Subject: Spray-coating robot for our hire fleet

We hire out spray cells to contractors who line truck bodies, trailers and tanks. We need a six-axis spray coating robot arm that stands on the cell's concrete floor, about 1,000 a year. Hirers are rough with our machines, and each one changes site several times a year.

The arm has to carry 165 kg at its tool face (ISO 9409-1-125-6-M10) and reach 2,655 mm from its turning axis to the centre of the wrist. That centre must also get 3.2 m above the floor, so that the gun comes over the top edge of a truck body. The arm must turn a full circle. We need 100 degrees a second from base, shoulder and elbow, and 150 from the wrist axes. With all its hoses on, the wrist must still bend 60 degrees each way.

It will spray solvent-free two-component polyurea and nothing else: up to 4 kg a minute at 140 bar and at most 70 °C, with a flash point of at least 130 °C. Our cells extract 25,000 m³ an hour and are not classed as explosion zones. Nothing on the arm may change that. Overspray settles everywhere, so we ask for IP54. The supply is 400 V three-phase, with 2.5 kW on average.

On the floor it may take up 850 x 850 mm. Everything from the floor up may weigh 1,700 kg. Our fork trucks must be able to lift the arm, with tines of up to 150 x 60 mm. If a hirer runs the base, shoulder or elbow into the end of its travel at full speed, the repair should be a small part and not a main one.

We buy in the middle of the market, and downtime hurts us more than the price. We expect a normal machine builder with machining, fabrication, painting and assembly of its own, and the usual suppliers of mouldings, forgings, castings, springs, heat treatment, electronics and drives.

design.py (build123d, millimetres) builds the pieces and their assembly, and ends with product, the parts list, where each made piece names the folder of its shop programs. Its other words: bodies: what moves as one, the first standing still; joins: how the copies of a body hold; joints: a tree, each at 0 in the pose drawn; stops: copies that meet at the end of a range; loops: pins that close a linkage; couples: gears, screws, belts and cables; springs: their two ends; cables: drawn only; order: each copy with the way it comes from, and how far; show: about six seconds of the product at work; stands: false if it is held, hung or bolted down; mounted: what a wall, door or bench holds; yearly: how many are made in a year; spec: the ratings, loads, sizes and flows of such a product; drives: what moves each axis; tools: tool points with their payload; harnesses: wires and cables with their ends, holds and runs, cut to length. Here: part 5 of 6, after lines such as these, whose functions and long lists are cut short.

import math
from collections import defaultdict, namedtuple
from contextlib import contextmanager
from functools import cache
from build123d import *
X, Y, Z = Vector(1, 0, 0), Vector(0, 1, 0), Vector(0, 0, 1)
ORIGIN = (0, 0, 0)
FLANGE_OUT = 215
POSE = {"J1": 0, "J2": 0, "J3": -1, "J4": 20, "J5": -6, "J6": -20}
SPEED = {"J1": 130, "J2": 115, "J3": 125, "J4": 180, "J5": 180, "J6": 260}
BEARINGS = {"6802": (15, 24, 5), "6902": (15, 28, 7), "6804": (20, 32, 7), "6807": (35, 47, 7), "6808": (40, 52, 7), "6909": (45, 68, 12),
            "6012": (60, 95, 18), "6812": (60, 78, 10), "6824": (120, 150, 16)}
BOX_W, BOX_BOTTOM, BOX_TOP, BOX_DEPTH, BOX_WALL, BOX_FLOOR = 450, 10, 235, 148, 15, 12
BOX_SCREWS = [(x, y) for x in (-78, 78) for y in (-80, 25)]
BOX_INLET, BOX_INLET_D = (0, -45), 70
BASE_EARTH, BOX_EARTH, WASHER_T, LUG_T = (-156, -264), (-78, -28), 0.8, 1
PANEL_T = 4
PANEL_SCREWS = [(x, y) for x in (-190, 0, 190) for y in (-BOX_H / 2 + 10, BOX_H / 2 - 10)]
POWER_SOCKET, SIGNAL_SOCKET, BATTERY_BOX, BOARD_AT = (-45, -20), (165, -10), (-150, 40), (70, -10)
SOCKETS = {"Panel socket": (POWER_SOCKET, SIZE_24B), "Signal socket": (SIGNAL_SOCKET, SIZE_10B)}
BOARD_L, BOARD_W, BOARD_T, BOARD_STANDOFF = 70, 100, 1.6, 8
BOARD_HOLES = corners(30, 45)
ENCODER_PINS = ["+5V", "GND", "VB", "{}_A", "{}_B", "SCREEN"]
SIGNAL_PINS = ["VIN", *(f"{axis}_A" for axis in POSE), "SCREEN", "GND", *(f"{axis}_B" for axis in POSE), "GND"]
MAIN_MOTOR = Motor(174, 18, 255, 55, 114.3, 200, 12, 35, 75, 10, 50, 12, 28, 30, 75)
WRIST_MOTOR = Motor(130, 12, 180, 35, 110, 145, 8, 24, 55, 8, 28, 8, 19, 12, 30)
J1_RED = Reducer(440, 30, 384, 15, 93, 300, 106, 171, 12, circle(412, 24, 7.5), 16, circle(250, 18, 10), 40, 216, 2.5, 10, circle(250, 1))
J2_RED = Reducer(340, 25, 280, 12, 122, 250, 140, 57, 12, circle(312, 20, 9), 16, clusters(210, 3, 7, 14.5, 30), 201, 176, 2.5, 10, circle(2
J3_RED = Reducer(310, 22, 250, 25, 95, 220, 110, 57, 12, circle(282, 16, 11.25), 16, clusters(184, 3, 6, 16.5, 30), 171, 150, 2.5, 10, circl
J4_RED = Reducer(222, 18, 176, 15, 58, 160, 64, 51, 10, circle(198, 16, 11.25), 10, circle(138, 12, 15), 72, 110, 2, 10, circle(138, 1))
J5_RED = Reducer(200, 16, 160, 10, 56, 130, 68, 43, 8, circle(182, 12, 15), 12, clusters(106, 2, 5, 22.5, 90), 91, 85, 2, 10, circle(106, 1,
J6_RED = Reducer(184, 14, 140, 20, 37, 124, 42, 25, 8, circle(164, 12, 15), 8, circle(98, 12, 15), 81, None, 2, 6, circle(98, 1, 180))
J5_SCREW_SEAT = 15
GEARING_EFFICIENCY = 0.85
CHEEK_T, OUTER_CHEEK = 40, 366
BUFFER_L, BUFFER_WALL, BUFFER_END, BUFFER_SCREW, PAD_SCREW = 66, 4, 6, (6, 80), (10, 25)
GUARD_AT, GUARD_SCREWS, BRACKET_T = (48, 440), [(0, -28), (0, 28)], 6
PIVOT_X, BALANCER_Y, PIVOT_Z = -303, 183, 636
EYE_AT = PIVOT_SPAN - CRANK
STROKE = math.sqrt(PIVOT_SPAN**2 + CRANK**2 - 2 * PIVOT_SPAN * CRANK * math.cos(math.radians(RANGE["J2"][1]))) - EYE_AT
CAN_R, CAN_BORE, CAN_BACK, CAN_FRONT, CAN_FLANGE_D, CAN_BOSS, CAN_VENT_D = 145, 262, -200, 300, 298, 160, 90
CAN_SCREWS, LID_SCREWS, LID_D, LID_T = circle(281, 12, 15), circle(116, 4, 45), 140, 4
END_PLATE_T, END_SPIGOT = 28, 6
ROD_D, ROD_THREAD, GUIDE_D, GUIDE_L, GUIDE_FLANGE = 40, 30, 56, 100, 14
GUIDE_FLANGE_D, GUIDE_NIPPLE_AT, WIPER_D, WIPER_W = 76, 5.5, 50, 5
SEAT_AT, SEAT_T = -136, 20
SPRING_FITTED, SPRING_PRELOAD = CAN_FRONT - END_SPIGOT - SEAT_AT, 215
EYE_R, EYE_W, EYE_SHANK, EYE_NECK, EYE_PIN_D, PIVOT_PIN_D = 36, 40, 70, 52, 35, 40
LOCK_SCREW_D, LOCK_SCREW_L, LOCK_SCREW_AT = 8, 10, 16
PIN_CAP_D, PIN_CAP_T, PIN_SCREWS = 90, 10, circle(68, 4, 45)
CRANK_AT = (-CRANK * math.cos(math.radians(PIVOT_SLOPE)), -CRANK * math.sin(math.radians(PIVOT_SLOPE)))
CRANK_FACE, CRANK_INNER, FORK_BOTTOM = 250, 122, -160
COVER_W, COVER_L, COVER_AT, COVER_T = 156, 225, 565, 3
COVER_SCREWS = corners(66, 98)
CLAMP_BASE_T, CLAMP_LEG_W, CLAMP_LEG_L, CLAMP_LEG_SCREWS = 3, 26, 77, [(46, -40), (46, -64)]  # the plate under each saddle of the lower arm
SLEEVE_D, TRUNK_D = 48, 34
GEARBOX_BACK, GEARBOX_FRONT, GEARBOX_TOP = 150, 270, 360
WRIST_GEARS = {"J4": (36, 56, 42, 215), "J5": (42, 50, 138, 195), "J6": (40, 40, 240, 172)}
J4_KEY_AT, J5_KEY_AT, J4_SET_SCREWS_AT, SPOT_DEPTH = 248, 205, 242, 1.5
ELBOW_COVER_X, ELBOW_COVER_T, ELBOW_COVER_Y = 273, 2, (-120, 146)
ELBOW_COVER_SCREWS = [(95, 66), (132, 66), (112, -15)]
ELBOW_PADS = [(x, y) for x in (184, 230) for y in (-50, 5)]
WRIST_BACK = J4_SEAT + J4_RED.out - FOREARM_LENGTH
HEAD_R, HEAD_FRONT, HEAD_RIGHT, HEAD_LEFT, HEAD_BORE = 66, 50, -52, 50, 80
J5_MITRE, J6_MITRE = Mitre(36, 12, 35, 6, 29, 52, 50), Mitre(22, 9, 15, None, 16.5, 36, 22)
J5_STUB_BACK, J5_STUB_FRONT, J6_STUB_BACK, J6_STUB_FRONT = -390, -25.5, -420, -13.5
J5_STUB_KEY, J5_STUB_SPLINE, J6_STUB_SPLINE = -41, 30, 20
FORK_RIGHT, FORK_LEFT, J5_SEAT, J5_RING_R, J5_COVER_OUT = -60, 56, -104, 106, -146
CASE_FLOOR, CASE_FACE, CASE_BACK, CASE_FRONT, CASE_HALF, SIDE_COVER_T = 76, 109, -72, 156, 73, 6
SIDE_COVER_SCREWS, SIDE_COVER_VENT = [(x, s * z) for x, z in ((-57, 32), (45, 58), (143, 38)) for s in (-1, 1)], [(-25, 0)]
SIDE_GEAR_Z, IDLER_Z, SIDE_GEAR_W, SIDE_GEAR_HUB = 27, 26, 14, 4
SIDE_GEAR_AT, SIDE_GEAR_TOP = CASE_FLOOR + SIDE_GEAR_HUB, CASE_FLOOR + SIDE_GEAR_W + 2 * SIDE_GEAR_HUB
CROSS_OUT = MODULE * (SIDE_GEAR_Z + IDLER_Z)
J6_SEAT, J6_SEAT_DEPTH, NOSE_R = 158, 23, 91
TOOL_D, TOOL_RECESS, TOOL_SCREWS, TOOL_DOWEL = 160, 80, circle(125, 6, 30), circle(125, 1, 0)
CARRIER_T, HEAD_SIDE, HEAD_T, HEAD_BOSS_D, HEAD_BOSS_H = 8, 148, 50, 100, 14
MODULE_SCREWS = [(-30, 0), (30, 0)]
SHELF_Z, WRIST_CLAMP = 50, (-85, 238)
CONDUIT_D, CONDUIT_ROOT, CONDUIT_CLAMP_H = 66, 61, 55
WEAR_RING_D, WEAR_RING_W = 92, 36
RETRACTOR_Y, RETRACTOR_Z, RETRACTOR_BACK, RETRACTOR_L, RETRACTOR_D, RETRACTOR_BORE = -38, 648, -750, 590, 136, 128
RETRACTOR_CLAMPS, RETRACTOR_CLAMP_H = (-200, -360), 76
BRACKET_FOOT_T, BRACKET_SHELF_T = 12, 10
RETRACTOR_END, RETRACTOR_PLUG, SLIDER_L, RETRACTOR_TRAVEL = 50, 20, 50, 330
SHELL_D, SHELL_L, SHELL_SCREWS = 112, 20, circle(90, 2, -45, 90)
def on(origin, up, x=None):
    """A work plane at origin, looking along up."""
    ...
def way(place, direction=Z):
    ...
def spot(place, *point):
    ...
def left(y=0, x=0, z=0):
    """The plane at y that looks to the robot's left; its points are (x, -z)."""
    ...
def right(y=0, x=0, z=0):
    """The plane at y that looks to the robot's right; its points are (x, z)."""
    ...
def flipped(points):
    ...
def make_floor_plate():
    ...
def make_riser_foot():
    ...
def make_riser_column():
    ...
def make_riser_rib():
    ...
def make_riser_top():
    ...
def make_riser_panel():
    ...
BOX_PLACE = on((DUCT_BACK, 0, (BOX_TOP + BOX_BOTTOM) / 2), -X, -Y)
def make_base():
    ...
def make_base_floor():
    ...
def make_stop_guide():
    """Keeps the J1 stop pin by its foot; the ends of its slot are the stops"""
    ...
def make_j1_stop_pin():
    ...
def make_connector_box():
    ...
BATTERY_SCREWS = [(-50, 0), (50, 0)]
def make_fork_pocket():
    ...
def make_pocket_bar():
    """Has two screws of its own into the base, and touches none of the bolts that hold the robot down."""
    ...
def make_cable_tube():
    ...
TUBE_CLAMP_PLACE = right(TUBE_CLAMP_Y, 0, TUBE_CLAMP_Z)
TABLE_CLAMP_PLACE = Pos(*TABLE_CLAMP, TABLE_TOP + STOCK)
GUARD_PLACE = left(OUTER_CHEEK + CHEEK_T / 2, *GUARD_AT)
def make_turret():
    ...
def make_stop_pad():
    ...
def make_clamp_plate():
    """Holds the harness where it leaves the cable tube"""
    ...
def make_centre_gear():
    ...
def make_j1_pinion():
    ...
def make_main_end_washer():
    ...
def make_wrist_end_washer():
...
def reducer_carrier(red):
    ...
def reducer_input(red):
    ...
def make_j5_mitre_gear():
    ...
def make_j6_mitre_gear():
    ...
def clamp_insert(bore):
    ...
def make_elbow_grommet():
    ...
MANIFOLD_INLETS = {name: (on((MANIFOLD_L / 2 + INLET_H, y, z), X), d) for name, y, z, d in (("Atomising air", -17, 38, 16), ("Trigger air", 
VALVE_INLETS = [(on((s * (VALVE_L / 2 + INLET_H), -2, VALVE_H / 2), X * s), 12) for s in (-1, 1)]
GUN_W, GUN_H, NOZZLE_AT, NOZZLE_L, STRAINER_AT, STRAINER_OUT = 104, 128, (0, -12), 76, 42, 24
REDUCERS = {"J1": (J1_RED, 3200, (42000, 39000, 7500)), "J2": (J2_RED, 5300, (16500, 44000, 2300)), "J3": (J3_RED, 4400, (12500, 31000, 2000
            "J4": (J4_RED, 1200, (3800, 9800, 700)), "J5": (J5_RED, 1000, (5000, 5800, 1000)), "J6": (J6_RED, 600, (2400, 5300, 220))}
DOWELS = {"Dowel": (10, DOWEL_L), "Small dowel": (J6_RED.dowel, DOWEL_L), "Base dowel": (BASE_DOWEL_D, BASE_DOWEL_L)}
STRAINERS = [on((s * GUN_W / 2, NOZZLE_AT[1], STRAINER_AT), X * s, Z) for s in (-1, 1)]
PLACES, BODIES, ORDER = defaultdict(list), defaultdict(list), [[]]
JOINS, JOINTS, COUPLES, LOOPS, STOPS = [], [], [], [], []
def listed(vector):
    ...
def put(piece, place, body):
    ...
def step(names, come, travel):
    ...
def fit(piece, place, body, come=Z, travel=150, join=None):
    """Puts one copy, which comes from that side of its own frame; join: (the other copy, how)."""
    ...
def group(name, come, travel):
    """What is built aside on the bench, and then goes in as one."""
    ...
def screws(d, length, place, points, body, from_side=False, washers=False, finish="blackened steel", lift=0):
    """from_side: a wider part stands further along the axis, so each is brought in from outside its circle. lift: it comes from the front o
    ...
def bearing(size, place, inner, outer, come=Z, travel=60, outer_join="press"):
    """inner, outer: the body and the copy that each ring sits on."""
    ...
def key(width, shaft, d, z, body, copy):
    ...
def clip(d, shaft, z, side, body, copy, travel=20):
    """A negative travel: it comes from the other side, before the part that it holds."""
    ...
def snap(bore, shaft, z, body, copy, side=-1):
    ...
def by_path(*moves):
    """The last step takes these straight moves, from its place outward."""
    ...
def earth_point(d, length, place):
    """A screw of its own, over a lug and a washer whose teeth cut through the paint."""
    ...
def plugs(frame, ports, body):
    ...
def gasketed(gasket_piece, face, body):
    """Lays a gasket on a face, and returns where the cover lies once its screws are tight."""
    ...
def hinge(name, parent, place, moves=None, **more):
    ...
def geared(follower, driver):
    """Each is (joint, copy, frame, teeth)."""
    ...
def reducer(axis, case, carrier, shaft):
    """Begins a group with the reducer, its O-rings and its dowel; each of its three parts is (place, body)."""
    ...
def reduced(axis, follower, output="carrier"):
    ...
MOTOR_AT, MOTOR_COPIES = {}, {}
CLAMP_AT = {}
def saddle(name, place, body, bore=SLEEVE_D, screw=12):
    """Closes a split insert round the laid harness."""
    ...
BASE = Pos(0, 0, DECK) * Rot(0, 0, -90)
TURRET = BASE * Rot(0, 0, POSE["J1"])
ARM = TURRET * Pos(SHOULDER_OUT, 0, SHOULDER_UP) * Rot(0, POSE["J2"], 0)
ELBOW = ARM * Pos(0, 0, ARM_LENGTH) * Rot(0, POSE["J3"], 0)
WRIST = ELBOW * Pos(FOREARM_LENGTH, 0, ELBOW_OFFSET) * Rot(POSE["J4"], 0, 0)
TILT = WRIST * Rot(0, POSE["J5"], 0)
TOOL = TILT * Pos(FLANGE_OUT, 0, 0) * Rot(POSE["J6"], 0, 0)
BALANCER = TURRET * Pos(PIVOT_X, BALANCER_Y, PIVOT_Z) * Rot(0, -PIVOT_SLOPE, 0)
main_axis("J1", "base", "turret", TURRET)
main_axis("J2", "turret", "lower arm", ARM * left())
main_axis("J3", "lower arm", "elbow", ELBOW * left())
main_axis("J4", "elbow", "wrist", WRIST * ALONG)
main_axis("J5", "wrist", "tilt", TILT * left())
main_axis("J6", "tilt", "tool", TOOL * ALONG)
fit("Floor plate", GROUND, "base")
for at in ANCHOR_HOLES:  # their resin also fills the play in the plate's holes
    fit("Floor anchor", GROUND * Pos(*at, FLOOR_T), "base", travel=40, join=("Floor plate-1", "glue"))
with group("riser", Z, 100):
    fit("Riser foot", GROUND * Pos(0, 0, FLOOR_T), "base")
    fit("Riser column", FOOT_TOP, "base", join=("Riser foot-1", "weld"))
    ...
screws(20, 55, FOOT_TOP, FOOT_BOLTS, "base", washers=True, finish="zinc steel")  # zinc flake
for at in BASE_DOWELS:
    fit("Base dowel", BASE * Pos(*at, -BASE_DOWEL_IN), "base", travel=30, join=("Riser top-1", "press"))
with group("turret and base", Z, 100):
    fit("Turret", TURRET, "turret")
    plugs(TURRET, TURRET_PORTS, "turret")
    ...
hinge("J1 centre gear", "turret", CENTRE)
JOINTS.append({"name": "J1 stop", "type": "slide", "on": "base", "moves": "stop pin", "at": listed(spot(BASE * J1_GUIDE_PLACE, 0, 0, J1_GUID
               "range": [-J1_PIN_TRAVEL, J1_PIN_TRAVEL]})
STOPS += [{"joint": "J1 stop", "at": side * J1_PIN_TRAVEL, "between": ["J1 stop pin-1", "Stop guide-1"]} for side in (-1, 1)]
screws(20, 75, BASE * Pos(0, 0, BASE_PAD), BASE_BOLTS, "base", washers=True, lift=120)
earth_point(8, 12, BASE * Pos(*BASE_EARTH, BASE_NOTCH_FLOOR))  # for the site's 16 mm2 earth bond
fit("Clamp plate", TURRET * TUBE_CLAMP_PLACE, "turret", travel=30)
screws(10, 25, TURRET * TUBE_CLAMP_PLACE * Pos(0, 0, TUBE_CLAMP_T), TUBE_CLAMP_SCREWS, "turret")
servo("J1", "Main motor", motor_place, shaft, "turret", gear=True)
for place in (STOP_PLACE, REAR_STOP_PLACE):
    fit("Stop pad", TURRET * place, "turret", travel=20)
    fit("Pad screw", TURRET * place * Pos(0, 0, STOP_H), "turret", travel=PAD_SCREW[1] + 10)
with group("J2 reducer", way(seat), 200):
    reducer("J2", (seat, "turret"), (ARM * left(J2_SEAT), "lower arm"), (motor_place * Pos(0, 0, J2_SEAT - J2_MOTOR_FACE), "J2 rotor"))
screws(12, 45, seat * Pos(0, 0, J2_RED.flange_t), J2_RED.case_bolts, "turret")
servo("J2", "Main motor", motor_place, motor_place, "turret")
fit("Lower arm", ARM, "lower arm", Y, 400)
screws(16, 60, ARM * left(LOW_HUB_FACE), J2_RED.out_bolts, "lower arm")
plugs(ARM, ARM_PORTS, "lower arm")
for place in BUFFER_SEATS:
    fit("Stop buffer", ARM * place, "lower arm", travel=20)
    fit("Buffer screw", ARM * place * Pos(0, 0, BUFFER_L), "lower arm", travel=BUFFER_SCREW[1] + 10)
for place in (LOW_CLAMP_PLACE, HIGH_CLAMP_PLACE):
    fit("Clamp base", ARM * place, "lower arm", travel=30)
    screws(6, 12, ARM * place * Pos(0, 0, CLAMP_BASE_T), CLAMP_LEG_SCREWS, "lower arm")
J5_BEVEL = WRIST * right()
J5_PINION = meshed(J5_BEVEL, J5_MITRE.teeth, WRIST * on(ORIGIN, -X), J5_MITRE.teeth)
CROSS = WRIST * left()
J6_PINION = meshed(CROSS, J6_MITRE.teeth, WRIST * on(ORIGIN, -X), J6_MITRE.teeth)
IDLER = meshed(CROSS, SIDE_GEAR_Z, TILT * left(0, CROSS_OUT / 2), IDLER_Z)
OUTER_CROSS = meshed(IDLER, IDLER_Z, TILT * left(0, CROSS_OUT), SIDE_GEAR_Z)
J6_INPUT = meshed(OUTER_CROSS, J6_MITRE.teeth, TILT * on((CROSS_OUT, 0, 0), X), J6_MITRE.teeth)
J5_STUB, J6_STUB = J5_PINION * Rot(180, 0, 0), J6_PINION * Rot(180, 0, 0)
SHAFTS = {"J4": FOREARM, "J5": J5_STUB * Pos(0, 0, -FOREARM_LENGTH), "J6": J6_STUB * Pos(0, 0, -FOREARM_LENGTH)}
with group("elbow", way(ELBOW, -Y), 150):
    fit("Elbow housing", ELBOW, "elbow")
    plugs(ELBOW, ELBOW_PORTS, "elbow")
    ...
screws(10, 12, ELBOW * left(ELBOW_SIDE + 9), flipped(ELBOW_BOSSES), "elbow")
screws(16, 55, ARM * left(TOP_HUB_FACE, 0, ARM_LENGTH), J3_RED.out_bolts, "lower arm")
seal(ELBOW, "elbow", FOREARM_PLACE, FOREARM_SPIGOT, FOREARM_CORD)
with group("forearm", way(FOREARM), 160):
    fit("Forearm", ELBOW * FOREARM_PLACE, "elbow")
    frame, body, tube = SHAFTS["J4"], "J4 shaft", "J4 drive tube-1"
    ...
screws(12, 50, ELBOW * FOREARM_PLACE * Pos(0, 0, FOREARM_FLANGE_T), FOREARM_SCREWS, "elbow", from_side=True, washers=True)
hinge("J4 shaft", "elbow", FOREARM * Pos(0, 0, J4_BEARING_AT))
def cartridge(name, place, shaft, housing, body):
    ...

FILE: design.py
with group("wrist", way(WRIST, X), 200):
    fit("Wrist body", WRIST, "wrist")
    plugs(WRIST, WRIST_PORTS, "wrist")
    with group("stub shafts", way(WRIST, X), 500):
        fit("J5 stub shaft", J5_STUB, "J5 shaft")
        fit("J6 stub shaft", J6_STUB, "J6 shaft", travel=420)
        for z, come in ((J5_STUB_BACK, -Z), *((-J6_MITRE.back - k * BEARINGS["6802"][2], Z) for k in (2, 1))):
            bearing("6802", J6_STUB * Pos(0, 0, z), ("J6 shaft", "J6 stub shaft-1"), ("J5 shaft", "J5 stub shaft-1"), come)
        bearing("6807", J5_STUB * Pos(0, 0, -J5_MITRE.back - 7), ("J5 shaft", "J5 stub shaft-1"), ("wrist", "Wrist body-1"))
        key(6, J5_STUB, J5_MITRE.bore, J5_STUB_KEY, "J5 shaft", "J5 stub shaft-1")
        j5_pinion = fit("J5 mitre gear", J5_PINION, "J5 shaft", -Z, 50)
        clip(35, J5_STUB, -J5_MITRE.front, 1, "J5 shaft", "J5 stub shaft-1")
        j6_pinion = fit("J6 mitre gear", J6_PINION, "J6 shaft", -Z, 40)
        clip(15, J6_STUB, -J6_MITRE.front, 1, "J6 shaft", "J6 stub shaft-1")
    cross_bevel = put("J6 mitre gear", CROSS, "cross shaft")
    step([cross_bevel], way(WRIST, X), 110)
    bearing("6807", J5_STUB * Pos(0, 0, WRIST_BACK), ("J5 shaft", "J5 stub shaft-1"), ("wrist", "Wrist body-1"), -Z, 200)
    clip(35, J5_STUB, WRIST_BACK, -1, "J5 shaft", "J5 stub shaft-1", 170)
    fit("End cap", WRIST * on((HEAD_FRONT - 8, 0, 0), X), "wrist", travel=30, join=("Wrist body-1", "press"))
    fit("Tilt housing", TILT, "tilt", X, 220)
    trunnion = cartridge("trunnion", WRIST * left(), CROSS, "wrist", "cross shaft")
    clip(15, CROSS, J6_MITRE.front, -1, "cross shaft", trunnion, 140)
    fit("Shaft seal 60", TILT * left(FORK_LEFT + 1), "tilt", travel=70, join=("Tilt housing-1", "press"))
    bearing("6812", TILT * left(CASE_FLOOR - 10), ("wrist", "Cartridge-1"), ("tilt", "Tilt housing-1"))
    with group("J5 reducer", way(WRIST, -Y), 110):
        reducer("J5", (TILT * left(J5_BACK), "tilt"), (WRIST * left(J5_BACK), "wrist"), (WRIST * left(J5_BACK), "J5 input"))
        j5_bevel = fit("J5 mitre gear", J5_BEVEL, "J5 input", -Z, 40, ("J5 reducer input-1", "press"))
        clip(35, J5_BEVEL, J5_MITRE.front, -1, "J5 input", "J5 reducer input-1")
    screws(J5_RED.out_screw, 70, WRIST * right(J5_BACK + J5_SCREW_SEAT), J5_RED.out_bolts, "wrist")
    fit("J5 cover", TILT * right(J5_BACK), "tilt", travel=40)
    screws(8, 45, TILT * right(J5_BACK - J5_COVER_RIM), J5_RED.case_bolts, "tilt")
    plugs(TILT * right(J5_BACK), [(J5_OUTLET, J5_COVER_FLOOR)], "tilt")
    outer_bevel = put("J6 mitre gear", OUTER_CROSS, "outer cross shaft")
    step([outer_bevel], way(TILT, X), 100)
    outer_cross = cartridge("outer cartridge", TILT * left(0, CROSS_OUT), OUTER_CROSS, "tilt", "outer cross shaft")
    clip(15, OUTER_CROSS, J6_MITRE.front, -1, "outer cross shaft", outer_cross)
    by_path(way(OUTER_CROSS) * -6, way(TILT, X) * 100)
    for frame, body, shaft_body, copy in ((CROSS, "side gear", "cross shaft", trunnion), (OUTER_CROSS, "outer cross shaft", "outer cross shaft", outer_cross)):
        fit("Side gear", frame * Pos(0, 0, SIDE_GEAR_AT), body, travel=50)
        clip(15, frame, SIDE_GEAR_TOP, 1, shaft_body, copy)
    pin = TILT * left(0, CROSS_OUT / 2)
    fit("Idler pin", pin, "tilt", travel=60, join=("Tilt housing-1", "press"))
    fit("Idler gear", IDLER * Pos(0, 0, SIDE_GEAR_AT), "idler", travel=40)
    bearing("6902", pin * Pos(0, 0, IDLER_BEARING_AT), ("tilt", "Idler pin-1"), ("idler", "Idler gear-1"))
    snap(28, IDLER, IDLER_BEARING_AT + BEARINGS["6902"][2], "idler", "Idler gear-1", 1)
    clip(15, pin, IDLER_BEARING_AT + BEARINGS["6902"][2], 1, "tilt", "Idler pin-1")
    cover = gasketed("Side gasket", TILT * left(CASE_FACE), "tilt")
    fit("Side cover", cover, "tilt", travel=30)
    screws(6, 16, cover * Pos(0, 0, SIDE_COVER_T), SIDE_COVER_SCREWS, "tilt")
    screws(6, 12, cover * Pos(0, 0, SIDE_COVER_T), SIDE_COVER_VENT, "tilt")  # taken out to let the air go while greasing
    plugs(TILT, TILT_PORTS, "tilt")
    seat = TILT * on((J6_SEAT, 0, 0), X)
    with group("J6 reducer", way(seat), 70):
        reducer("J6", (seat, "tilt"), (TOOL * on((J6_SEAT - FLANGE_OUT, 0, 0), X), "tool"), (J6_INPUT * Pos(0, 0, J6_SEAT - CROSS_OUT), "J6 input"))
        j6_bevel = fit("J6 mitre gear", J6_INPUT, "J6 input", -Z, 40)
        clip(15, J6_INPUT, J6_MITRE.front, -1, "J6 input", "J6 reducer input-1")
    screws(8, 30, seat * Pos(0, 0, J6_RED.flange_t), J6_RED.case_bolts, "tilt")
    screws(6, 8, seat * J6_OUTLET, [(0, 0)], "tilt", finish="zinc steel")
    fit("Tool flange", TOOL * ALONG, "tool", travel=30)
    screws(8, 16, TOOL * on((-9, 0, 0), X), J6_RED.out_bolts, "tool")
WRIST_SCREWS = screws(10, 45, WRIST * on((WRIST_SCREW_FACE, 0, 0), X), J4_RED.out_bolts, "wrist", from_side=True)

for name, parent, frame in (("J5 input", "wrist", J5_BEVEL * Pos(0, 0, 80)), ("J5 shaft", "wrist", J5_PINION * Pos(0, 0, 55)), ("J5 wheel", "elbow", SHAFTS["J5"] * Pos(0, 0, J5_KEY_AT)),
                            ("J6 input", "tilt", J6_INPUT * Pos(0, 0, 60)), ("outer cross shaft", "tilt", OUTER_CROSS * Pos(0, 0, 56)), ("idler", "tilt", IDLER * Pos(0, 0, 87)),
                            ("side gear", "tilt", CROSS * Pos(0, 0, 85)), ("cross shaft", "wrist", CROSS * Pos(0, 0, 56)), ("J6 shaft", "wrist", J6_PINION * Pos(0, 0, 39)),
                            ("J6 wheel", "elbow", SHAFTS["J6"] * Pos(0, 0, 180))):
    hinge(name, parent, frame)
reduced("J5", "J5 input", output="case")
reduced("J6", "J6 input")
geared(("J5 shaft", j5_pinion, J5_PINION, J5_MITRE.teeth), ("J5 input", j5_bevel, J5_BEVEL, J5_MITRE.teeth))
geared(("outer cross shaft", outer_bevel, OUTER_CROSS, J6_MITRE.teeth), ("J6 input", j6_bevel, J6_INPUT, J6_MITRE.teeth))
geared(("idler", "Idler gear-1", IDLER, IDLER_Z), ("outer cross shaft", "Side gear-2", OUTER_CROSS, SIDE_GEAR_Z))
geared(("side gear", "Side gear-1", CROSS, SIDE_GEAR_Z), ("idler", "Idler gear-1", IDLER, IDLER_Z))

geared(("J6 shaft", j6_pinion, J6_PINION, J6_MITRE.teeth), ("cross shaft", cross_bevel, CROSS, J6_MITRE.teeth))
for bodies, frame, r, z in ((["J5 wheel", "J5 shaft"], SHAFTS["J5"], 22.5, J5_KEY_AT), (["J6 wheel", "J6 shaft"], SHAFTS["J6"], 9, 178), (["cross shaft", "side gear"], CROSS, 7, 92)):
    LOOPS.append({"between": bodies, "at": listed(spot(frame, r, 0, z)), "axis": listed(way(frame))})

# ---- the harness is laid now: its small ends go down the cable tube and out of the open back of the base. Then its clamps and covers close.
saddle("tube", TURRET * TUBE_CLAMP_PLACE * Rot(180, 0, 0), "turret", TRUNK_D)
saddle("turret", TURRET * TABLE_CLAMP_PLACE, "turret")
by_path(Z * 24, way(TURRET, Y) * 40, way(TURRET, X) * 500)  # its screws come in from the front, under the arm's hub
for name, place in (("low", LOW_CLAMP_PLACE), ("high", HIGH_CLAMP_PLACE)):
    saddle(name, ARM * place * Pos(0, 0, CLAMP_BASE_T), "lower arm", screw=16)
saddle("elbow", ELBOW * ELBOW_CLAMP_PLACE, "elbow")
fit("Elbow cover", ELBOW, "elbow")
by_path(way(ELBOW, X) * 35, way(ELBOW, Y) * 90, way(ELBOW, X) * 100)
screws(6, 12, ELBOW * on((ELBOW_COVER_X + ELBOW_COVER_T, 0, 0), X), ELBOW_COVER_SCREWS, "elbow")
fit("Elbow grommet", ELBOW * on((ELBOW_COVER_X + ELBOW_COVER_T, *ELBOW_INLET), X), "elbow", travel=30, join=("Elbow cover-1", "snap"))
BOX = BASE * BOX_PLACE
fit("Connector box", BOX, "base")
screws(8, 25, BOX * Pos(0, 0, BOX_FLOOR), BOX_SCREWS, "base")
EARTH_SCREW = earth_point(6, 12, BOX * Pos(*BOX_EARTH, BOX_FLOOR))
fit("Harness grommet", BOX * Pos(*BOX_INLET, BOX_FLOOR), "base", travel=160, join=("Connector box-1", "press"))
fit("Harness guard", TURRET * GUARD_PLACE, "turret", travel=30)
screws(10, 20, TURRET * GUARD_PLACE * Pos(0, 0, BRACKET_T), GUARD_SCREWS, "turret")
fit("Cable cover", ARM * COVER_PLACE, "lower arm", travel=30)
screws(6, 12, ARM * COVER_PLACE * Pos(0, 0, COVER_T), COVER_SCREWS, "lower arm")
PANEL = gasketed("Panel gasket", BOX * Pos(0, 0, BOX_DEPTH), "base")
BOARD = PANEL * on((*BOARD_AT, -BOARD_STANDOFF), -Z)
with group("connector panel", way(PANEL), 60):
    fit("Connector panel", PANEL, "base")
    for piece, (at, housing) in SOCKETS.items():
        fit(piece, PANEL * Pos(*at, PANEL_T), "base", travel=30)
        screws(4, 8, PANEL * Pos(*at, PANEL_T + 4), housing.screws, "base")
    fit("Battery box", PANEL * Pos(*BATTERY_BOX, PANEL_T), "base", travel=30)
    screws(4, 8, PANEL * Pos(*BATTERY_BOX, PANEL_T + 4), BATTERY_SCREWS, "base")
    step([put("Standoff", BOARD * Pos(*p, -BOARD_STANDOFF), "base") for p in BOARD_HOLES], way(BOARD), 20)
    fit("Encoder board", BOARD, "base", travel=30)
    screws(3, 6, BOARD * Pos(0, 0, BOARD_T), BOARD_HOLES, "base")
screws(5, 12, PANEL * Pos(0, 0, PANEL_T), PANEL_SCREWS, "base")

# ---- balancer: a press closes the spring pack, and the rod's eye on the guide bush keeps it closed. With the arm upright, two M10
# jacking screws in the lid's threads push the spring seat the last 4 mm, until the eye pin goes in; then the lid goes on.
AXIS, SPRING_PACK = BALANCER * ALONG, ("Inner spring", "Middle spring", "Outer spring")
EYE, GUIDE = BALANCER * left(-EYE_W / 2, EYE_AT), AXIS * Pos(0, 0, CAN_FRONT + END_PLATE_T)
with group("balancer", way(BALANCER, -X), 900):
    fit("Balancer can", BALANCER, "balancer")
    for side in (left(CAN_BOSS - 20), right(20 - CAN_BOSS)):
        fit("Pivot bush", BALANCER * side, "balancer", travel=30, join=("Balancer can-1", "press"))
    with group("spring pack", way(AXIS), 520):
        fit("Balancer end plate", AXIS * Pos(0, 0, CAN_FRONT), "balancer")
        with group("guide", way(AXIS), 150):  # the nipple is screwed in first, and leans away from the end plate
            fit("Guide bush", GUIDE, "balancer", join=("Balancer end plate-1", "press"))
            fit("Angled nipple", GUIDE * GUIDE_NIPPLE, "balancer", travel=20)
        fit("Rod wiper", GUIDE * Pos(0, 0, GUIDE_FLANGE - WIPER_W), "balancer", travel=20, join=("Guide bush-1", "press"))
        with group("rod and eye", way(AXIS), 560):
            fit("Balancer rod", AXIS, "balancer rod")
            fit("Rod eye", EYE, "balancer rod", X, 60)
            for place in lock_screws(ROD_THREAD / 2 + LOCK_SCREW_L):
                fit("Lock screw", EYE * place, "balancer rod", travel=20)
            fit("Eye bush", EYE, "balancer rod", travel=50, join=("Rod eye-1", "press"))
        for spring in SPRING_PACK:
            fit(spring, AXIS * Pos(0, 0, SEAT_AT), "balancer", -Z, 500)
        fit("Spring seat", AXIS * Pos(0, 0, SEAT_AT), "balancer rod", -Z, 80)
        fit("Rod nut", AXIS * Pos(0, 0, ROD_BACK - 24), "balancer rod", -Z, 40)
    screws(10, 45, GUIDE, CAN_SCREWS, "balancer")
for piece, place, body in (("Pivot pin", TURRET * left(OUTER_CHEEK + CHEEK_T / 2, PIVOT_X, PIVOT_Z), "turret"),
                           ("Pivot pin", TURRET * right(-CHEEK_T / 2, PIVOT_X, PIVOT_Z), "turret"), ("Eye pin", ARM * left(CRANK_FACE, *CRANK_AT), "lower arm")):
    fit(piece, place, body, travel=120 if body == "lower arm" else 70)
    screws(8, 20, place * Pos(0, 0, PIN_CAP_T - 5), PIN_SCREWS, body)
    fit("Grease nipple", place * Pos(0, 0, PIN_CAP_T), body, travel=20)
lid = BALANCER * on((CAN_BACK, 0, 0), -X)
fit("Balancer lid", lid, "balancer", travel=30)
screws(10, 20, lid * Pos(0, 0, LID_T), LID_SCREWS, "balancer")
hinge("balancer", "turret", BALANCER * left())
JOINTS.append({"name": "balancer rod", "type": "slide", "on": "balancer", "moves": "balancer rod", "at": listed(spot(AXIS, 0, 0, CAN_FRONT)), "axis": listed(way(AXIS)), "range": [0, math.ceil(STROKE)]})
LOOPS.append({"between": ["balancer rod", "lower arm"], "at": listed(spot(BALANCER, EYE_AT, 0, 0)), "axis": listed(way(BALANCER, Y))})
SPRINGS = [{"copy": f"{name}-1", "from": ["balancer", listed(spot(AXIS, 0, 0, SEAT_AT + SPRING_FITTED))], "to": ["balancer rod", listed(spot(AXIS, 0, 0, SEAT_AT))]} for name in SPRING_PACK]

# ---- on site: spray head and retractor
HEAD = TOOL * on((CARRIER_T, 0, 0), X)
fit("Dowel", TOOL * ALONG * Pos(*TOOL_DOWEL[0], -10), "tool", travel=30, join=("Tool flange-1", "press"))
with group("hose carrier", way(HEAD), 260):
    fit("Hose carrier", TOOL, "tool")
    fit("Conduit clamp", TOOL * Pos(*WRIST_CLAMP, SHELF_Z), "tool", travel=30)
    screws(8, 20, TOOL * on((*WRIST_CLAMP, SHELF_Z - CARRIER_T), -Z), MODULE_SCREWS_ACROSS, "tool")
with group("spray head", way(HEAD), 40):
    fit("Head body", HEAD, "tool")
    for piece, face in zip(("Air manifold", "Fluid valve", "Spray gun", "Fluid valve"), HEAD_FACES):
        if piece == "Spray gun":  # the strainers are screwed in while the gun is off the head; their bowls unscrew for cleaning
            with group("gun", way(HEAD * face), 30):
                fit(piece, HEAD * face, "tool")
                for fitting, place in (("Spray nozzle", Pos(*NOZZLE_AT, GUN_H)), *(("Strainer", side) for side in STRAINERS)):
                    fit(fitting, HEAD * face * place, "tool", travel=20)
        else:
            fit(piece, HEAD * face, "tool", travel=30)
        screws(6, 20, HEAD * face * Pos(0, 0, 10), MODULE_SCREWS, "tool")
        ORDER[-1][-1]["travel"] = GUN_H + 20
screws(10, 60, HEAD * Pos(0, 0, HEAD_T - 11), TOOL_SCREWS, "tool")

RETRACTOR = ELBOW * on((RETRACTOR_BACK, RETRACTOR_Y, RETRACTOR_Z), X)
SHELF = ELBOW * Pos(0, 0, RETRACTOR_SHELF - BRACKET_SHELF_T)
with group("retractor bracket", way(ELBOW), 60):
    fit("Bracket foot", ELBOW * Pos(0, 0, GEARBOX_TOP), "elbow")
    fit("Bracket post", ELBOW * POST_PLACE, "elbow", travel=60, join=("Bracket foot-1", "weld"))
    fit("Retractor bracket", ELBOW * BOOM_PLACE, "elbow", travel=60, join=("Bracket post-1", "weld"))
    fit("Bracket shelf", SHELF, "elbow", travel=30, join=("Retractor bracket-1", "weld"))
screws(10, 30, ELBOW * Pos(0, 0, GEARBOX_TOP + BRACKET_FOOT_T), ELBOW_PADS, "elbow")
with group("retractor", way(ELBOW), 60):
    fit("Retractor tube", RETRACTOR, "elbow")
    for x in RETRACTOR_CLAMPS[::-1]:
        fit("Retractor clamp", ELBOW * Pos(x, RETRACTOR_Y, RETRACTOR_SHELF), "elbow", X, 300, ("Retractor tube-1", "clamp"))
    for k, end in enumerate((RETRACTOR * Rot(180, 0, 0), RETRACTOR * Pos(0, 0, RETRACTOR_L))):
        if k:
            with group("slider", way(RETRACTOR), RETRACTOR_L):
                fit("Retractor slider", RETRACTOR * Pos(0, 0, RETRACTOR_PLUG), "slider")
                for turn in (0, 180):
                    shell = RETRACTOR * Rot(0, 0, turn) * on((0, 0, RETRACTOR_PLUG + SHELL_L), -Z)
                    fit("Conduit shell", shell, "slider", travel=30)
                    screws(6, 20, shell * Pos(0, 0, SHELL_L - 12), SHELL_SCREWS, "slider")
            fit("Retractor spring", RETRACTOR * Pos(0, 0, RETRACTOR_PLUG + SLIDER_L), "elbow", travel=RETRACTOR_L)
        fit("Retractor end", end, "elbow", travel=30)
        for s in (-1, 1):
            screws(5, 12, end * on((s * RETRACTOR_D / 2, 0, -RETRACTOR_PLUG / 2), X * s), [(0, 0)], "elbow")
screws(8, 25, SHELF * on(ORIGIN, -Z), flipped(SHELF_SCREWS), "elbow")
# The conduit draws the slider out as the wrist turns, until its spigot meets the tube's end
JOINTS.append({"name": "retractor", "type": "slide", "on": "elbow", "moves": "slider", "at": listed(spot(RETRACTOR, 0, 0, RETRACTOR_PLUG + SLIDER_L / 2)), "axis": listed(way(RETRACTOR)), "range": [0, RETRACTOR_TRAVEL]})
STOPS += [{"joint": "retractor", "at": at, "between": ["Retractor slider-1", f"Retractor end-{k}"]} for k, at in enumerate((0, RETRACTOR_TRAVEL), 1)]
SPRINGS.append({"copy": "Retractor spring-1", "from": ["elbow", listed(spot(RETRACTOR, 0, 0, RETRACTOR_L - RETRACTOR_PLUG))], "to": ["slider", listed(spot(RETRACTOR, 0, 0, RETRACTOR_PLUG + SLIDER_L))]})


def drive(axis, motor, stage=1.0, **more):
    """What the motor gives through its gearing, or what the reducer bears if that is less."""
    red, bears, _ = REDUCERS[axis]
    gain = red.ratio * stage * GEARING_EFFICIENCY
    rated, peak = (10 * math.floor(min(torque * gain, limit) / 10) for torque, limit in ((motor.rated, bears), (motor.peak, 2.5 * bears)))
    return {"joint": axis, "by": [MOTOR_COPIES[axis]["stator"], MOTOR_COPIES[axis]["rotor"]], "rated": rated, "peak": peak, "speed": SPEED[axis], "brake": True, **more}


def spur_stage(axis):
    return WRIST_GEARS[axis][1] / WRIST_GEARS[axis][0]


def move(seconds, *angles):
    return {"move": {axis: angle - POSE[axis] for axis, angle in zip(POSE, angles)}, "seconds": seconds}


# ================================================================ wiring
# The controller stands in a cabinet of its own, with the six servo amplifiers, the brake outputs and the stop circuit, which cuts both.
#   400 V, 3 x 18 A and 3 x 7 A at stall, 2.5 times as much for under a second: amplifiers -> power socket -> one jacketed cable to each motor, with U, V, W and PE
#   90 V, 0.3 A each: brake outputs -> power socket -> a pair in the same cable -> each motor's brake
#   5 V, 0.6 A, and six serial pairs: axis card -> signal socket -> encoder board (fuse) -> a screened cable to each encoder
#   6 V back-up: battery box -> encoder board (fuse, diode) -> the same screened cables
#   earth: the power socket's frame -> each motor's PE core, and a lead to a screw of its own in the connector box
# All twelve are PUR torsion cables (the motors' for 1000 V), on whose round jackets the plugs' glands seal and grip. From the base to the turret
# they lie side by side in a closed sleeve, free for 1.06 m: a loop in the base, and 0.45 m up the J1 axis.
# By the pins of an M23 plug 5 + PE, whose third is the leading earth contact
POWER_CORES = [("U", "black"), ("V", "brown"), ("PE", "green-yellow"), ("BRAKE+", "red"), ("BRAKE-", "white"), ("W", "grey")]
ENCODER_COLOURS = ["red", "black", "violet", "white", "green", "grey"]
CORE_SIZES = {"Main motor": (4, 18), "Wrist motor": (1.5, 7), "brake": (0.5, 0.3)}  # mm2, amps at stall
JACKET_D = {4: 11.4, 1.5: 8}
SLEEVE, SOCKET_CODING = "grey conduit 36", "by the socket's size and gender"


def led(frame, *points):
    return [listed(spot(frame, *p)) for p in points]


def end(copy, by, place, **more):
    row = way(place).cross(Vector(more["exit"])) if "exit" in more else way(place, X)
    return {"on": copy, "by": by, "at": listed(place.position), "out": listed(way(place)), "row": listed(row), **more}


def held(copy, place, along=Z):
    return {"by": copy, "at": listed(place.position), "along": listed(way(place, along)), "after": copy}


def socket_back(at, y):
    return PANEL * on((at[0], at[1] + y, PANEL_T - 16), -Z)


ENDS, CABLES = {}, []
for k, axis in enumerate(POSE):
    case = MOTOR_COPIES[axis]["case"]
    angled = {"J1": way(TURRET, Y), "J3": way(ELBOW, X), "J4": way(ELBOW, -Y), "J5": way(ELBOW, -Z), "J6": way(ELBOW, X)}
    more = {"keyed": "by lead length and label", **({"exit": listed(angled[axis])} if axis in angled else {})}
    # crimp contacts, pushed into one module for each axis; the PE contact stands on the socket's frame
    ENDS[f"{axis} supply"] = end("Panel socket-1", "ferrule", socket_back(POWER_SOCKET, 17 * (k - 2.5)), pitch=5.5, amps=25, keyed=SOCKET_CODING)
    ENDS[f"{axis} motor"] = end(case, "M23 6", MOTOR_AT[axis][0], **more)
    ENDS[f"{axis} signal"] = {"board": "Encoder board-1", "ref": f"J{k + 1}", "keyed": "by label"}
    ENDS[f"{axis} encoder"] = end(case, "M12 8", MOTOR_AT[axis][1], **more)
    (mm2, amps), (brake_mm2, brake_amps) = CORE_SIZES[case.rsplit(" ", 1)[0]], CORE_SIZES["brake"]
    CABLES.append({"kind": f"4x{mm2}+2x{brake_mm2} robot cable", "d": JACKET_D[mm2], "from": f"{axis} supply", "to": f"{axis} motor",
                   "cores": [["PE" if net == "PE" else f"{axis}_{net}", str(n), str(n), *((f"{colour} {brake_mm2} mm2", brake_amps) if "BRAKE" in net else (colour, amps * (net != "PE")))]
                             for n, (net, colour) in enumerate(POWER_CORES, 1)]})
    CABLES.append({"kind": "6x0.14 screened robot cable", "from": f"{axis} signal", "to": f"{axis} encoder",
                   "cores": [[net.format(axis), str(n), str(n), colour, 0.1] for n, (net, colour) in enumerate(zip(ENCODER_PINS, ENCODER_COLOURS), 1)]})

HOLDS = {"base": held("Harness grommet-1", BOX * Pos(*BOX_INLET, BOX_FLOOR / 2)), **{name: held(*clamp, Y) for name, clamp in CLAMP_AT.items()},
         "inlet": held("Elbow grommet-1", ELBOW * on((ELBOW_COVER_X, *ELBOW_INLET), X))}
RUNS = [[f"{axis} {plug}", length + 4 * k, "base"] for k, axis in enumerate(POSE) for plug, length in (("supply", 170), ("signal", 180))]
RUNS += [
    {"via": ["base", 1060, *led(BASE, (-240, -5, 72), (-160, -45, 55), (-85, -115, 38), (10, -140, 32), (72, -95, 50), (55, -28, 100), (12, 0, 165), (0, 0, 260), (0, 0, 380), (0, -6, 500)), "tube"],
     "cover": "grey sleeve"},
    ["tube", 320, *led(TURRET, (-20, -20, 672), (-75, -48, 680), (-125, -70, 625)), "J1 motor"],
    ["tube", 325, *led(TURRET, (-15, -18, 680), (-70, -42, 695), (-125, -70, 660)), "J1 encoder"],
    ["tube", 615, *led(TURRET, (25, -20, 675), (95, -50, 640), (130, -100, 530), (180, -150, 460), (260, -200, 440)), "J2 motor"],
    ["tube", 630, *led(TURRET, (22, -25, 680), (100, -60, 655), (135, -115, 545), (180, -175, 485), (260, -240, 470)), "J2 encoder"],
    {"via": ["tube", 525, *led(TURRET, (18, -4, 672), (62, 20, 660), (78, 55, 570), (92, 90, 450), (115, 140, 395)), "turret"], "cover": "grey sleeve"},
    {"via": ["turret", 765, *led(TURRET, (130, 315, 395), (168, 392, 390), (220, 435, 460), (250, 440, 570), (250, 410, 685), (233, 358, 775)), "low"], "cover": SLEEVE},
    {"via": ["low", 695, *led(ARM, (-38, 354, 275), (10, 332, 360), (42, 285, 450), (42, 275, 565), (42, 288, 680)), "high"], "cover": SLEEVE},
    {"via": ["high", 930, *led(ARM, (0, 355, 920), (-105, 358, 1035), (-185, 345, 1160), (-125, 305, 1270), (10, 245, 1320), (115, 195, 1330)), "elbow"], "cover": SLEEVE},
    {"via": ["elbow", 540, *led(ELBOW, (320, 165, 125), (405, 80, 75), (400, -35, 35)), "inlet"], "cover": SLEEVE},
    ["inlet", 345, *led(ELBOW, (170, -90, -40), (110, -115, -125)), "J3 motor"],
    ["inlet", 355, *led(ELBOW, (175, -110, -25), (100, -158, -115)), "J3 encoder"],
    ["inlet", 290, *led(ELBOW, (170, -120, 60), (120, -160, 130)), "J6 motor"],
    ["inlet", 400, *led(ELBOW, (170, -130, 45), (100, -175, 75), (20, -205, 120)), "J6 encoder"],
    ["inlet", 400, *led(ELBOW, (170, -135, 50), (100, -205, 130), (45, -195, 200)), "J5 motor"],
    ["inlet", 450, *led(ELBOW, (170, -140, 40), (80, -215, 120), (0, -190, 200)), "J5 encoder"],
    ["inlet", 690, *led(ELBOW, (175, -140, 70), (110, -195, 220), (80, -170, 370), (40, -60, 402)), "J4 motor"],
    ["inlet", 780, *led(ELBOW, (180, -145, 60), (125, -200, 220), (70, -185, 385), (0, -60, 395)), "J4 encoder"],
]

# On the head: two fluid hoses to the valves at its sides; three air hoses to the manifold on top
CONDUIT_END = TOOL * on((*WRIST_CLAMP, SHELF_Z + CONDUIT_CLAMP_H), X)


def head_hose(name, kind, start, length, points, copy, face, inlet):
    mouth, (port, d) = CONDUIT_END * Pos(*start), inlet
    return {"name": name, "ends": {"conduit": {"by": "open", "body": "tool", "at": listed(mouth.position), "out": listed(way(mouth))}, "port": end(copy, "fitting", HEAD * HEAD_FACES[face] * port)},
            "runs": [["conduit", length, *led(TOOL, *points), "port"]], "cables": [{"kind": kind, "d": d, "from": "conduit", "to": "port"}]}


HOSES = [
    head_hose("Resin hose", "yellow high-pressure hose, 210 bar", (0, -16, 0), 866, [(15, 205, 45), (10, 160, -40), (-8, 125, -150), (-8, 60, -255), (0, -20, -285), (22, -100, -225), (35, -118, -130)],
              "Fluid valve-1", 1, VALVE_INLETS[0]),
    head_hose("Hardener hose", "white high-pressure hose, 210 bar", (16, -4, 0), 486, [(18, 235, 62), (26, 205, -15), (22, 185, -100), (28, 145, -135), (35, 108, -100)],
              "Fluid valve-2", 3, (VALVE_INLETS[1][0], 10)),
    *(head_hose(name, kind, start, length, points, "Air manifold-1", 0, MANIFOLD_INLETS[name]) for name, kind, start, length, points in (
        ("Atomising air", "brown PU hose", (-2, 16, 0), 256, [(10, 215, 125), (45, 140, 122)]),
        ("Trigger air", "brown PU hose", (-17, 0, 0), 221, [(0, 195, 108), (22, 130, 100)]),
        ("Purge air", "black PU hose", (14, 13, 0), 290, [(5, 235, 145), (20, 185, 155), (20, 125, 130)]))),
]
HARNESSES = [
    {"name": "Arm", "after": WRIST_SCREWS[-1], "ends": ENDS, "holds": HOLDS, "runs": RUNS, "cables": CABLES},
    {"name": "Signal link", "after": "Encoder board-1",
     "ends": {"board": {"board": "Encoder board-1", "ref": "J7"}, "socket": end("Signal socket-1", "ferrule", socket_back(SIGNAL_SOCKET, 0) * Rot(0, 0, 90), pitch=3, keyed=SOCKET_CODING)},
     "runs": [{"via": ["board", 110, "socket"], "cover": "twisted"}],
     "wires": [[net, f"board.{n}", f"socket.{n}", "AWG24 " + {"VIN": "red", "GND": "black"}.get(net, "white"), 0.6 if net in ("VIN", "GND") else 0.02] for n, net in enumerate(SIGNAL_PINS, 1)]},
    {"name": "Battery lead", "after": "Encoder board-1",
     "ends": {"board": {"board": "Encoder board-1", "ref": "J8"}, "box": end("Battery box-1", "lead", PANEL * on((*BATTERY_BOX, PANEL_T), -Z))},
     "runs": [{"via": ["box", 320, "board"], "cover": "twisted"}],
     "wires": [["BAT", "box.1", "board.1", "AWG24 red", 0.01], ["GND", "box.2", "board.2", "AWG24 black", 0.01]]},
    {"name": "Earth lead", "after": "Connector panel-1",
     "ends": {"box": end(EARTH_SCREW, "ring M6", BOX * on((*BOX_EARTH, BOX_FLOOR + WASHER_T), Y), row=listed(way(BOX))),
              "socket": end("Panel socket-1", "ferrule", socket_back(POWER_SOCKET, 54))},
     "runs": [["box", 260, "socket"]], "wires": [["PE", "box.1", "socket.1", "4 mm2 green-yellow"]]},
    *HOSES,
]


def draped(d, finish, *stretches):
    """A line through points; each stretch is a body, its frame and points in that frame."""
    points = [(body, spot(frame, *p)) for body, frame, *some in stretches for p in some]
    ways = [(points[min(k + 1, len(points) - 1)][1] - points[max(k - 1, 0)][1]).normalized() for k in range(len(points))]
    return {"d": d, "finish": finish, "through": [[body, listed(at), listed(along)] for (body, at), along in zip(points, ways)]}


# The cell's conduit comes from the fence, and hangs behind the arm; like any dress pack it allows less travel than the bare robot has.
RETRACTOR_OUT = RETRACTOR_L + RETRACTOR_END

DRESS_PACK = [
    draped(CONDUIT_D, "black plastic", ("base", BASE, (-535, 200, 1516), (-411, 200, 1586), (-259, 200, 1521)), ("turret", TURRET, (-96, 200, 1356), (20, 185, 1140), (30, 60, 1030)),
           ("lower arm", ARM, (-380, -60, 470), (-520, -50, 720)), ("elbow", ELBOW, (-720, -40, 60), (-835, -38, 400), (-880, -38, 570)),
           ("elbow", RETRACTOR, (0, 0, -RETRACTOR_END - 10), (0, 0, 0), (0, 0, RETRACTOR_L / 2), (0, 0, RETRACTOR_L), (0, 0, RETRACTOR_OUT + 30)),
           ("elbow", ELBOW, (60, -22, 625), (241, 10, 507), (420, 75, 315), (560, 115, 138), (712, 140, 38), (884, 150, 51), (975, 162, 108)),
           ("wrist", ELBOW, (1123, 190, 238)), ("tool", CONDUIT_END, (0, -10, -150), (0, 0, -50), (0, 0, 0))),
    draped(9, "black rubber", ("elbow", ELBOW, (470, -45, 290), (600, -20, 385), (494, 20, 506), (437, 110, 441), (432, 150, 318), (537, 165, 109), (666, 172, -10), (819, 195, 28), (1017, 215, 174)),
           ("wrist", ELBOW, (1231, 215, 208)), ("tool", ELBOW, (1403, 200, 89), (1475, 190, -46))),
    draped(7, "black rubber", ("elbow", ELBOW, (215, -150, 10), (290, -142, -15), (359, -60, -37), (544, 0, -82), (715, 60, -62), (770, 130, 0), (890, 205, 75), (1010, 215, 170)),
           ("wrist", ELBOW, (1123, 228, 265)), ("tool", CONDUIT_END, (30, 20, -150), (20, 20, -30))),
]
DRESS_PACK += [draped(WEAR_RING_D, "black plastic", (body, on(at, Vector(along)), (0, 0, -WEAR_RING_W / 2), (0, 0, WEAR_RING_W / 2)))
               for body, at, along in DRESS_PACK[0]["through"][-6:-4]]


if __name__ == "__main__":
    assembly = Compound(children=[
        PLACES["Floor plate"][0] * make_floor_plate(),  # Floor plate-1
        *[place * make_floor_anchor() for place in PLACES["Floor anchor"]],  # Floor anchor
        PLACES["Riser foot"][0] * make_riser_foot(),  # Riser foot-1
        PLACES["Riser column"][0] * make_riser_column(),  # Riser column-1
        *[place * make_riser_rib() for place in PLACES["Riser rib"]],  # Riser rib
        PLACES["Riser top"][0] * make_riser_top(),  # Riser top-1
        PLACES["Riser panel"][0] * make_riser_panel(),  # Riser panel-1
        *[place * dowel(*DOWELS["Base dowel"]) for place in PLACES["Base dowel"]],  # Base dowel
        PLACES["Turret"][0] * make_turret(),  # Turret-1
        *[place * make_grease_plug() for place in PLACES["Grease plug"]],  # Grease plug
        PLACES["Shaft seal 90"][0] * shaft_seal(90),  # Shaft seal 90-1
        PLACES["Bearing 6824 inner ring"][0] * bearing_ring("6824", False),  # Bearing 6824 inner ring-1
        PLACES["Bearing 6824 outer ring"][0] * bearing_ring("6824", True),  # Bearing 6824 outer ring-1
        PLACES["J1 reducer case"][0] * reducer_case(J1_RED),  # J1 reducer case-1
        PLACES["J1 reducer carrier"][0] * reducer_carrier(J1_RED),  # J1 reducer carrier-1
        PLACES["J1 reducer input"][0] * reducer_input(J1_RED),  # J1 reducer input-1
        PLACES["O-ring 388x2.5"][0] * o_ring(388, 2.5),  # O-ring 388x2.5-1
        PLACES["O-ring 216x2.5"][0] * o_ring(216, 2.5),  # O-ring 216x2.5-1
        *[place * dowel(*DOWELS["Dowel"]) for place in PLACES["Dowel"]],  # Dowel
        PLACES["Centre gear"][0] * make_centre_gear(),  # Centre gear-1
        PLACES["Base"][0] * make_base(),  # Base-1
        PLACES["J1 stop pin"][0] * make_j1_stop_pin(),  # J1 stop pin-1
        PLACES["Stop guide"][0] * make_stop_guide(),  # Stop guide-1
        PLACES["Base floor"][0] * make_base_floor(),  # Base floor-1
        PLACES["Cable tube"][0] * make_cable_tube(),  # Cable tube-1
        *[place * make_pocket_bar() for place in PLACES["Pocket bar"]],  # Pocket bar
        *[place * make_fork_pocket() for place in PLACES["Fork pocket"]],  # Fork pocket
        *[place * washer(20) for place in PLACES["Washer 20"]],  # Washer 20
        PLACES["Earth washer 8"][0] * earth_washer(8),  # Earth washer 8-1
        PLACES["Earth screw M8x12"][0] * cap_screw(8, 12),  # Earth screw M8x12-1
        PLACES["Clamp plate"][0] * make_clamp_plate(),  # Clamp plate-1
        *[place * motor_part(MAIN_MOTOR, "case") for place in PLACES["Main motor case"]],  # Main motor case
        *[place * motor_part(MAIN_MOTOR, "stator") for place in PLACES["Main motor stator"]],  # Main motor stator
        *[place * motor_part(MAIN_MOTOR, "rotor") for place in PLACES["Main motor rotor"]],  # Main motor rotor
        *[place * motor_part(MAIN_MOTOR, "brake") for place in PLACES["Main motor brake"]],  # Main motor brake
        *[place * motor_part(MAIN_MOTOR, "encoder") for place in PLACES["Main motor encoder"]],  # Main motor encoder
        *[place * motor_part(MAIN_MOTOR, "cap") for place in PLACES["Main motor cap"]],  # Main motor cap
        *[place * o_ring(118, 2) for place in PLACES["O-ring 118x2"]],  # O-ring 118x2
        PLACES["J1 pinion"][0] * make_j1_pinion(),  # J1 pinion-1
        PLACES["Main end washer"][0] * make_main_end_washer(),  # Main end washer-1
        PLACES["Centre screw M12"][0] * centre_screw(MAIN_MOTOR),  # Centre screw M12-1
        *[place * make_set_screw() for place in PLACES["Set screw"]],  # Set screw
        *[place * make_stop_pad() for place in PLACES["Stop pad"]],  # Stop pad
        *[place * sunk_screw(*PAD_SCREW) for place in PLACES["Pad screw"]],  # Pad screw
        *[place * make_stop_buffer() for place in PLACES["Stop buffer"]],  # Stop buffer
        *[place * sunk_screw(*BUFFER_SCREW) for place in PLACES["Buffer screw"]],  # Buffer screw
        PLACES["J2 reducer case"][0] * reducer_case(J2_RED),  # J2 reducer case-1
        PLACES["J2 reducer carrier"][0] * reducer_carrier(J2_RED),  # J2 reducer carrier-1
        PLACES["J2 reducer input"][0] * reducer_input(J2_RED),  # J2 reducer input-1
        PLACES["O-ring 284x2.5"][0] * o_ring(284, 2.5),  # O-ring 284x2.5-1
        PLACES["O-ring 176x2.5"][0] * o_ring(176, 2.5),  # O-ring 176x2.5-1
        PLACES["Lower arm"][0] * make_lower_arm(),  # Lower arm-1
        *[place * make_clamp_base() for place in PLACES["Clamp base"]],  # Clamp base
        PLACES["Elbow housing"][0] * make_elbow_housing(),  # Elbow housing-1
        PLACES["J3 reducer case"][0] * reducer_case(J3_RED),  # J3 reducer case-1
        PLACES["J3 reducer carrier"][0] * reducer_carrier(J3_RED),  # J3 reducer carrier-1
        PLACES["J3 reducer input"][0] * reducer_input(J3_RED),  # J3 reducer input-1
        PLACES["O-ring 254x2.5"][0] * o_ring(254, 2.5),  # O-ring 254x2.5-1
        PLACES["O-ring 150x2.5"][0] * o_ring(150, 2.5),  # O-ring 150x2.5-1
        PLACES["J3 stop pin"][0] * make_j3_stop_pin(),  # J3 stop pin-1
        PLACES["J3 buffer"][0] * make_j3_buffer(),  # J3 buffer-1
        *[place * washer(8) for place in PLACES["Washer 8"]],  # Washer 8
        *[place * motor_part(WRIST_MOTOR, "case") for place in PLACES["Wrist motor case"]],  # Wrist motor case
        *[place * motor_part(WRIST_MOTOR, "stator") for place in PLACES["Wrist motor stator"]],  # Wrist motor stator
        *[place * motor_part(WRIST_MOTOR, "rotor") for place in PLACES["Wrist motor rotor"]],  # Wrist motor rotor
        *[place * motor_part(WRIST_MOTOR, "brake") for place in PLACES["Wrist motor brake"]],  # Wrist motor brake
        *[place * motor_part(WRIST_MOTOR, "encoder") for place in PLACES["Wrist motor encoder"]],  # Wrist motor encoder
        *[place * motor_part(WRIST_MOTOR, "cap") for place in PLACES["Wrist motor cap"]],  # Wrist motor cap
        *[place * o_ring(114, 2) for place in PLACES["O-ring 114x2"]],  # O-ring 114x2
        PLACES["J6 pinion"][0] * make_j6_pinion(),  # J6 pinion-1
        PLACES["J5 pinion"][0] * make_j5_pinion(),  # J5 pinion-1
        PLACES["J4 pinion"][0] * make_j4_pinion(),  # J4 pinion-1
        *[place * make_wrist_end_washer() for place in PLACES["Wrist end washer"]],  # Wrist end washer
        *[place * centre_screw(WRIST_MOTOR) for place in PLACES["Centre screw M8"]],  # Centre screw M8
        PLACES["O-ring 130x2"][0] * o_ring(130, 2),  # O-ring 130x2-1
        PLACES["Forearm"][0] * make_forearm(),  # Forearm-1
        PLACES["J4 drive tube"][0] * make_j4_drive_tube(),  # J4 drive tube-1
        PLACES["Circlip 60"][0] * circlip(60),  # Circlip 60-1
        PLACES["Bearing 6012 inner ring"][0] * bearing_ring("6012", False),  # Bearing 6012 inner ring-1
        PLACES["Bearing 6012 outer ring"][0] * bearing_ring("6012", True),  # Bearing 6012 outer ring-1
        PLACES["Bearing retainer"][0] * make_bearing_retainer(),  # Bearing retainer-1
        PLACES["Shaft seal 80"][0] * shaft_seal(80),  # Shaft seal 80-1
        *[place * parallel_key(6) for place in PLACES["Key 6"]],  # Key 6
        PLACES["J4 wheel"][0] * make_j4_wheel(),  # J4 wheel-1
        PLACES["J5 drive tube"][0] * make_j5_drive_tube(),  # J5 drive tube-1
        *[place * circlip(45) for place in PLACES["Circlip 45"]],  # Circlip 45
        PLACES["Bearing 6909 inner ring"][0] * bearing_ring("6909", False),  # Bearing 6909 inner ring-1
        PLACES["Bearing 6909 outer ring"][0] * bearing_ring("6909", True),  # Bearing 6909 outer ring-1
        PLACES["Snap ring 68"][0] * snap_ring(68),  # Snap ring 68-1
        PLACES["Shaft seal 55"][0] * shaft_seal(55),  # Shaft seal 55-1
        PLACES["J5 wheel"][0] * make_j5_wheel(),  # J5 wheel-1
        PLACES["J6 drive tube"][0] * make_j6_drive_tube(),  # J6 drive tube-1
        PLACES["Cup plug"][0] * make_cup_plug(),  # Cup plug-1
        *[place * bearing_ring("6804", False) for place in PLACES["Bearing 6804 inner ring"]],  # Bearing 6804 inner ring
        *[place * bearing_ring("6804", True) for place in PLACES["Bearing 6804 outer ring"]],  # Bearing 6804 outer ring
        PLACES["Snap ring 32"][0] * snap_ring(32),  # Snap ring 32-1
        PLACES["Shaft seal 25"][0] * shaft_seal(25),  # Shaft seal 25-1
        PLACES["J6 wheel"][0] * make_j6_wheel(),  # J6 wheel-1
        PLACES["Circlip 20"][0] * circlip(20),  # Circlip 20-1
        PLACES["Bearing 6808 inner ring"][0] * bearing_ring("6808", False),  # Bearing 6808 inner ring-1
        PLACES["Bearing 6808 outer ring"][0] * bearing_ring("6808", True),  # Bearing 6808 outer ring-1
        PLACES["J4 reducer case"][0] * reducer_case(J4_RED),  # J4 reducer case-1
        PLACES["J4 reducer carrier"][0] * reducer_carrier(J4_RED),  # J4 reducer carrier-1
        PLACES["J4 reducer input"][0] * reducer_input(J4_RED),  # J4 reducer input-1
        PLACES["O-ring 180x2"][0] * o_ring(180, 2),  # O-ring 180x2-1
        PLACES["O-ring 110x2"][0] * o_ring(110, 2),  # O-ring 110x2-1
        *[place * washer(12) for place in PLACES["Washer 12"]],  # Washer 12
        PLACES["Wrist body"][0] * make_wrist_body(),  # Wrist body-1
        PLACES["J5 stub shaft"][0] * make_j5_stub_shaft(),  # J5 stub shaft-1
        PLACES["J6 stub shaft"][0] * make_j6_stub_shaft(),  # J6 stub shaft-1
        *[place * bearing_ring("6802", False) for place in PLACES["Bearing 6802 inner ring"]],  # Bearing 6802 inner ring
        *[place * bearing_ring("6802", True) for place in PLACES["Bearing 6802 outer ring"]],  # Bearing 6802 outer ring
        *[place * bearing_ring("6807", False) for place in PLACES["Bearing 6807 inner ring"]],  # Bearing 6807 inner ring
        *[place * bearing_ring("6807", True) for place in PLACES["Bearing 6807 outer ring"]],  # Bearing 6807 outer ring
        *[place * make_j5_mitre_gear() for place in PLACES["J5 mitre gear"]],  # J5 mitre gear
        *[place * circlip(35) for place in PLACES["Circlip 35"]],  # Circlip 35
        *[place * make_j6_mitre_gear() for place in PLACES["J6 mitre gear"]],  # J6 mitre gear
        *[place * circlip(15) for place in PLACES["Circlip 15"]],  # Circlip 15
        PLACES["End cap"][0] * make_end_cap(),  # End cap-1
        PLACES["Tilt housing"][0] * make_tilt_housing(),  # Tilt housing-1
        *[place * make_cartridge() for place in PLACES["Cartridge"]],  # Cartridge
        *[place * make_cross_shaft() for place in PLACES["Cross shaft"]],  # Cross shaft
        *[place * bearing_ring("6902", False) for place in PLACES["Bearing 6902 inner ring"]],  # Bearing 6902 inner ring
        *[place * bearing_ring("6902", True) for place in PLACES["Bearing 6902 outer ring"]],  # Bearing 6902 outer ring
        PLACES["Shaft seal 60"][0] * shaft_seal(60),  # Shaft seal 60-1
        PLACES["Bearing 6812 inner ring"][0] * bearing_ring("6812", False),  # Bearing 6812 inner ring-1
        PLACES["Bearing 6812 outer ring"][0] * bearing_ring("6812", True),  # Bearing 6812 outer ring-1
        PLACES["J5 reducer case"][0] * reducer_case(J5_RED),  # J5 reducer case-1
        PLACES["J5 reducer carrier"][0] * reducer_carrier(J5_RED),  # J5 reducer carrier-1
        PLACES["J5 reducer input"][0] * reducer_input(J5_RED),  # J5 reducer input-1
        *[place * o_ring(164, 2) for place in PLACES["O-ring 164x2"]],  # O-ring 164x2
        PLACES["O-ring 85x2"][0] * o_ring(85, 2),  # O-ring 85x2-1
        PLACES["J5 cover"][0] * make_j5_cover(),  # J5 cover-1
        *[place * make_side_gear() for place in PLACES["Side gear"]],  # Side gear
        PLACES["Idler pin"][0] * make_idler_pin(),  # Idler pin-1
        PLACES["Idler gear"][0] * make_idler_gear(),  # Idler gear-1
        PLACES["Snap ring 28"][0] * snap_ring(28),  # Snap ring 28-1
        PLACES["Side gasket"][0] * make_side_gasket(),  # Side gasket-1
        PLACES["Side cover"][0] * make_side_cover(),  # Side cover-1
        PLACES["J6 reducer case"][0] * reducer_case(J6_RED),  # J6 reducer case-1
        PLACES["J6 reducer carrier"][0] * reducer_carrier(J6_RED),  # J6 reducer carrier-1
        PLACES["J6 reducer input"][0] * reducer_input(J6_RED),  # J6 reducer input-1
        PLACES["O-ring 144x2"][0] * o_ring(144, 2),  # O-ring 144x2-1
        PLACES["Small dowel"][0] * dowel(*DOWELS["Small dowel"]),  # Small dowel-1
        PLACES["Tool flange"][0] * make_tool_flange(),  # Tool flange-1
        PLACES["Clamp insert 34"][0] * clamp_insert(34),  # Clamp insert 34-1
        *[place * make_cable_saddle() for place in PLACES["Cable saddle"]],  # Cable saddle
        *[place * clamp_insert(48) for place in PLACES["Clamp insert 48"]],  # Clamp insert 48
        PLACES["Elbow cover"][0] * make_elbow_cover(),  # Elbow cover-1
        PLACES["Elbow grommet"][0] * make_elbow_grommet(),  # Elbow grommet-1
        PLACES["Connector box"][0] * make_connector_box(),  # Connector box-1
        PLACES["Earth washer 6"][0] * earth_washer(6),  # Earth washer 6-1
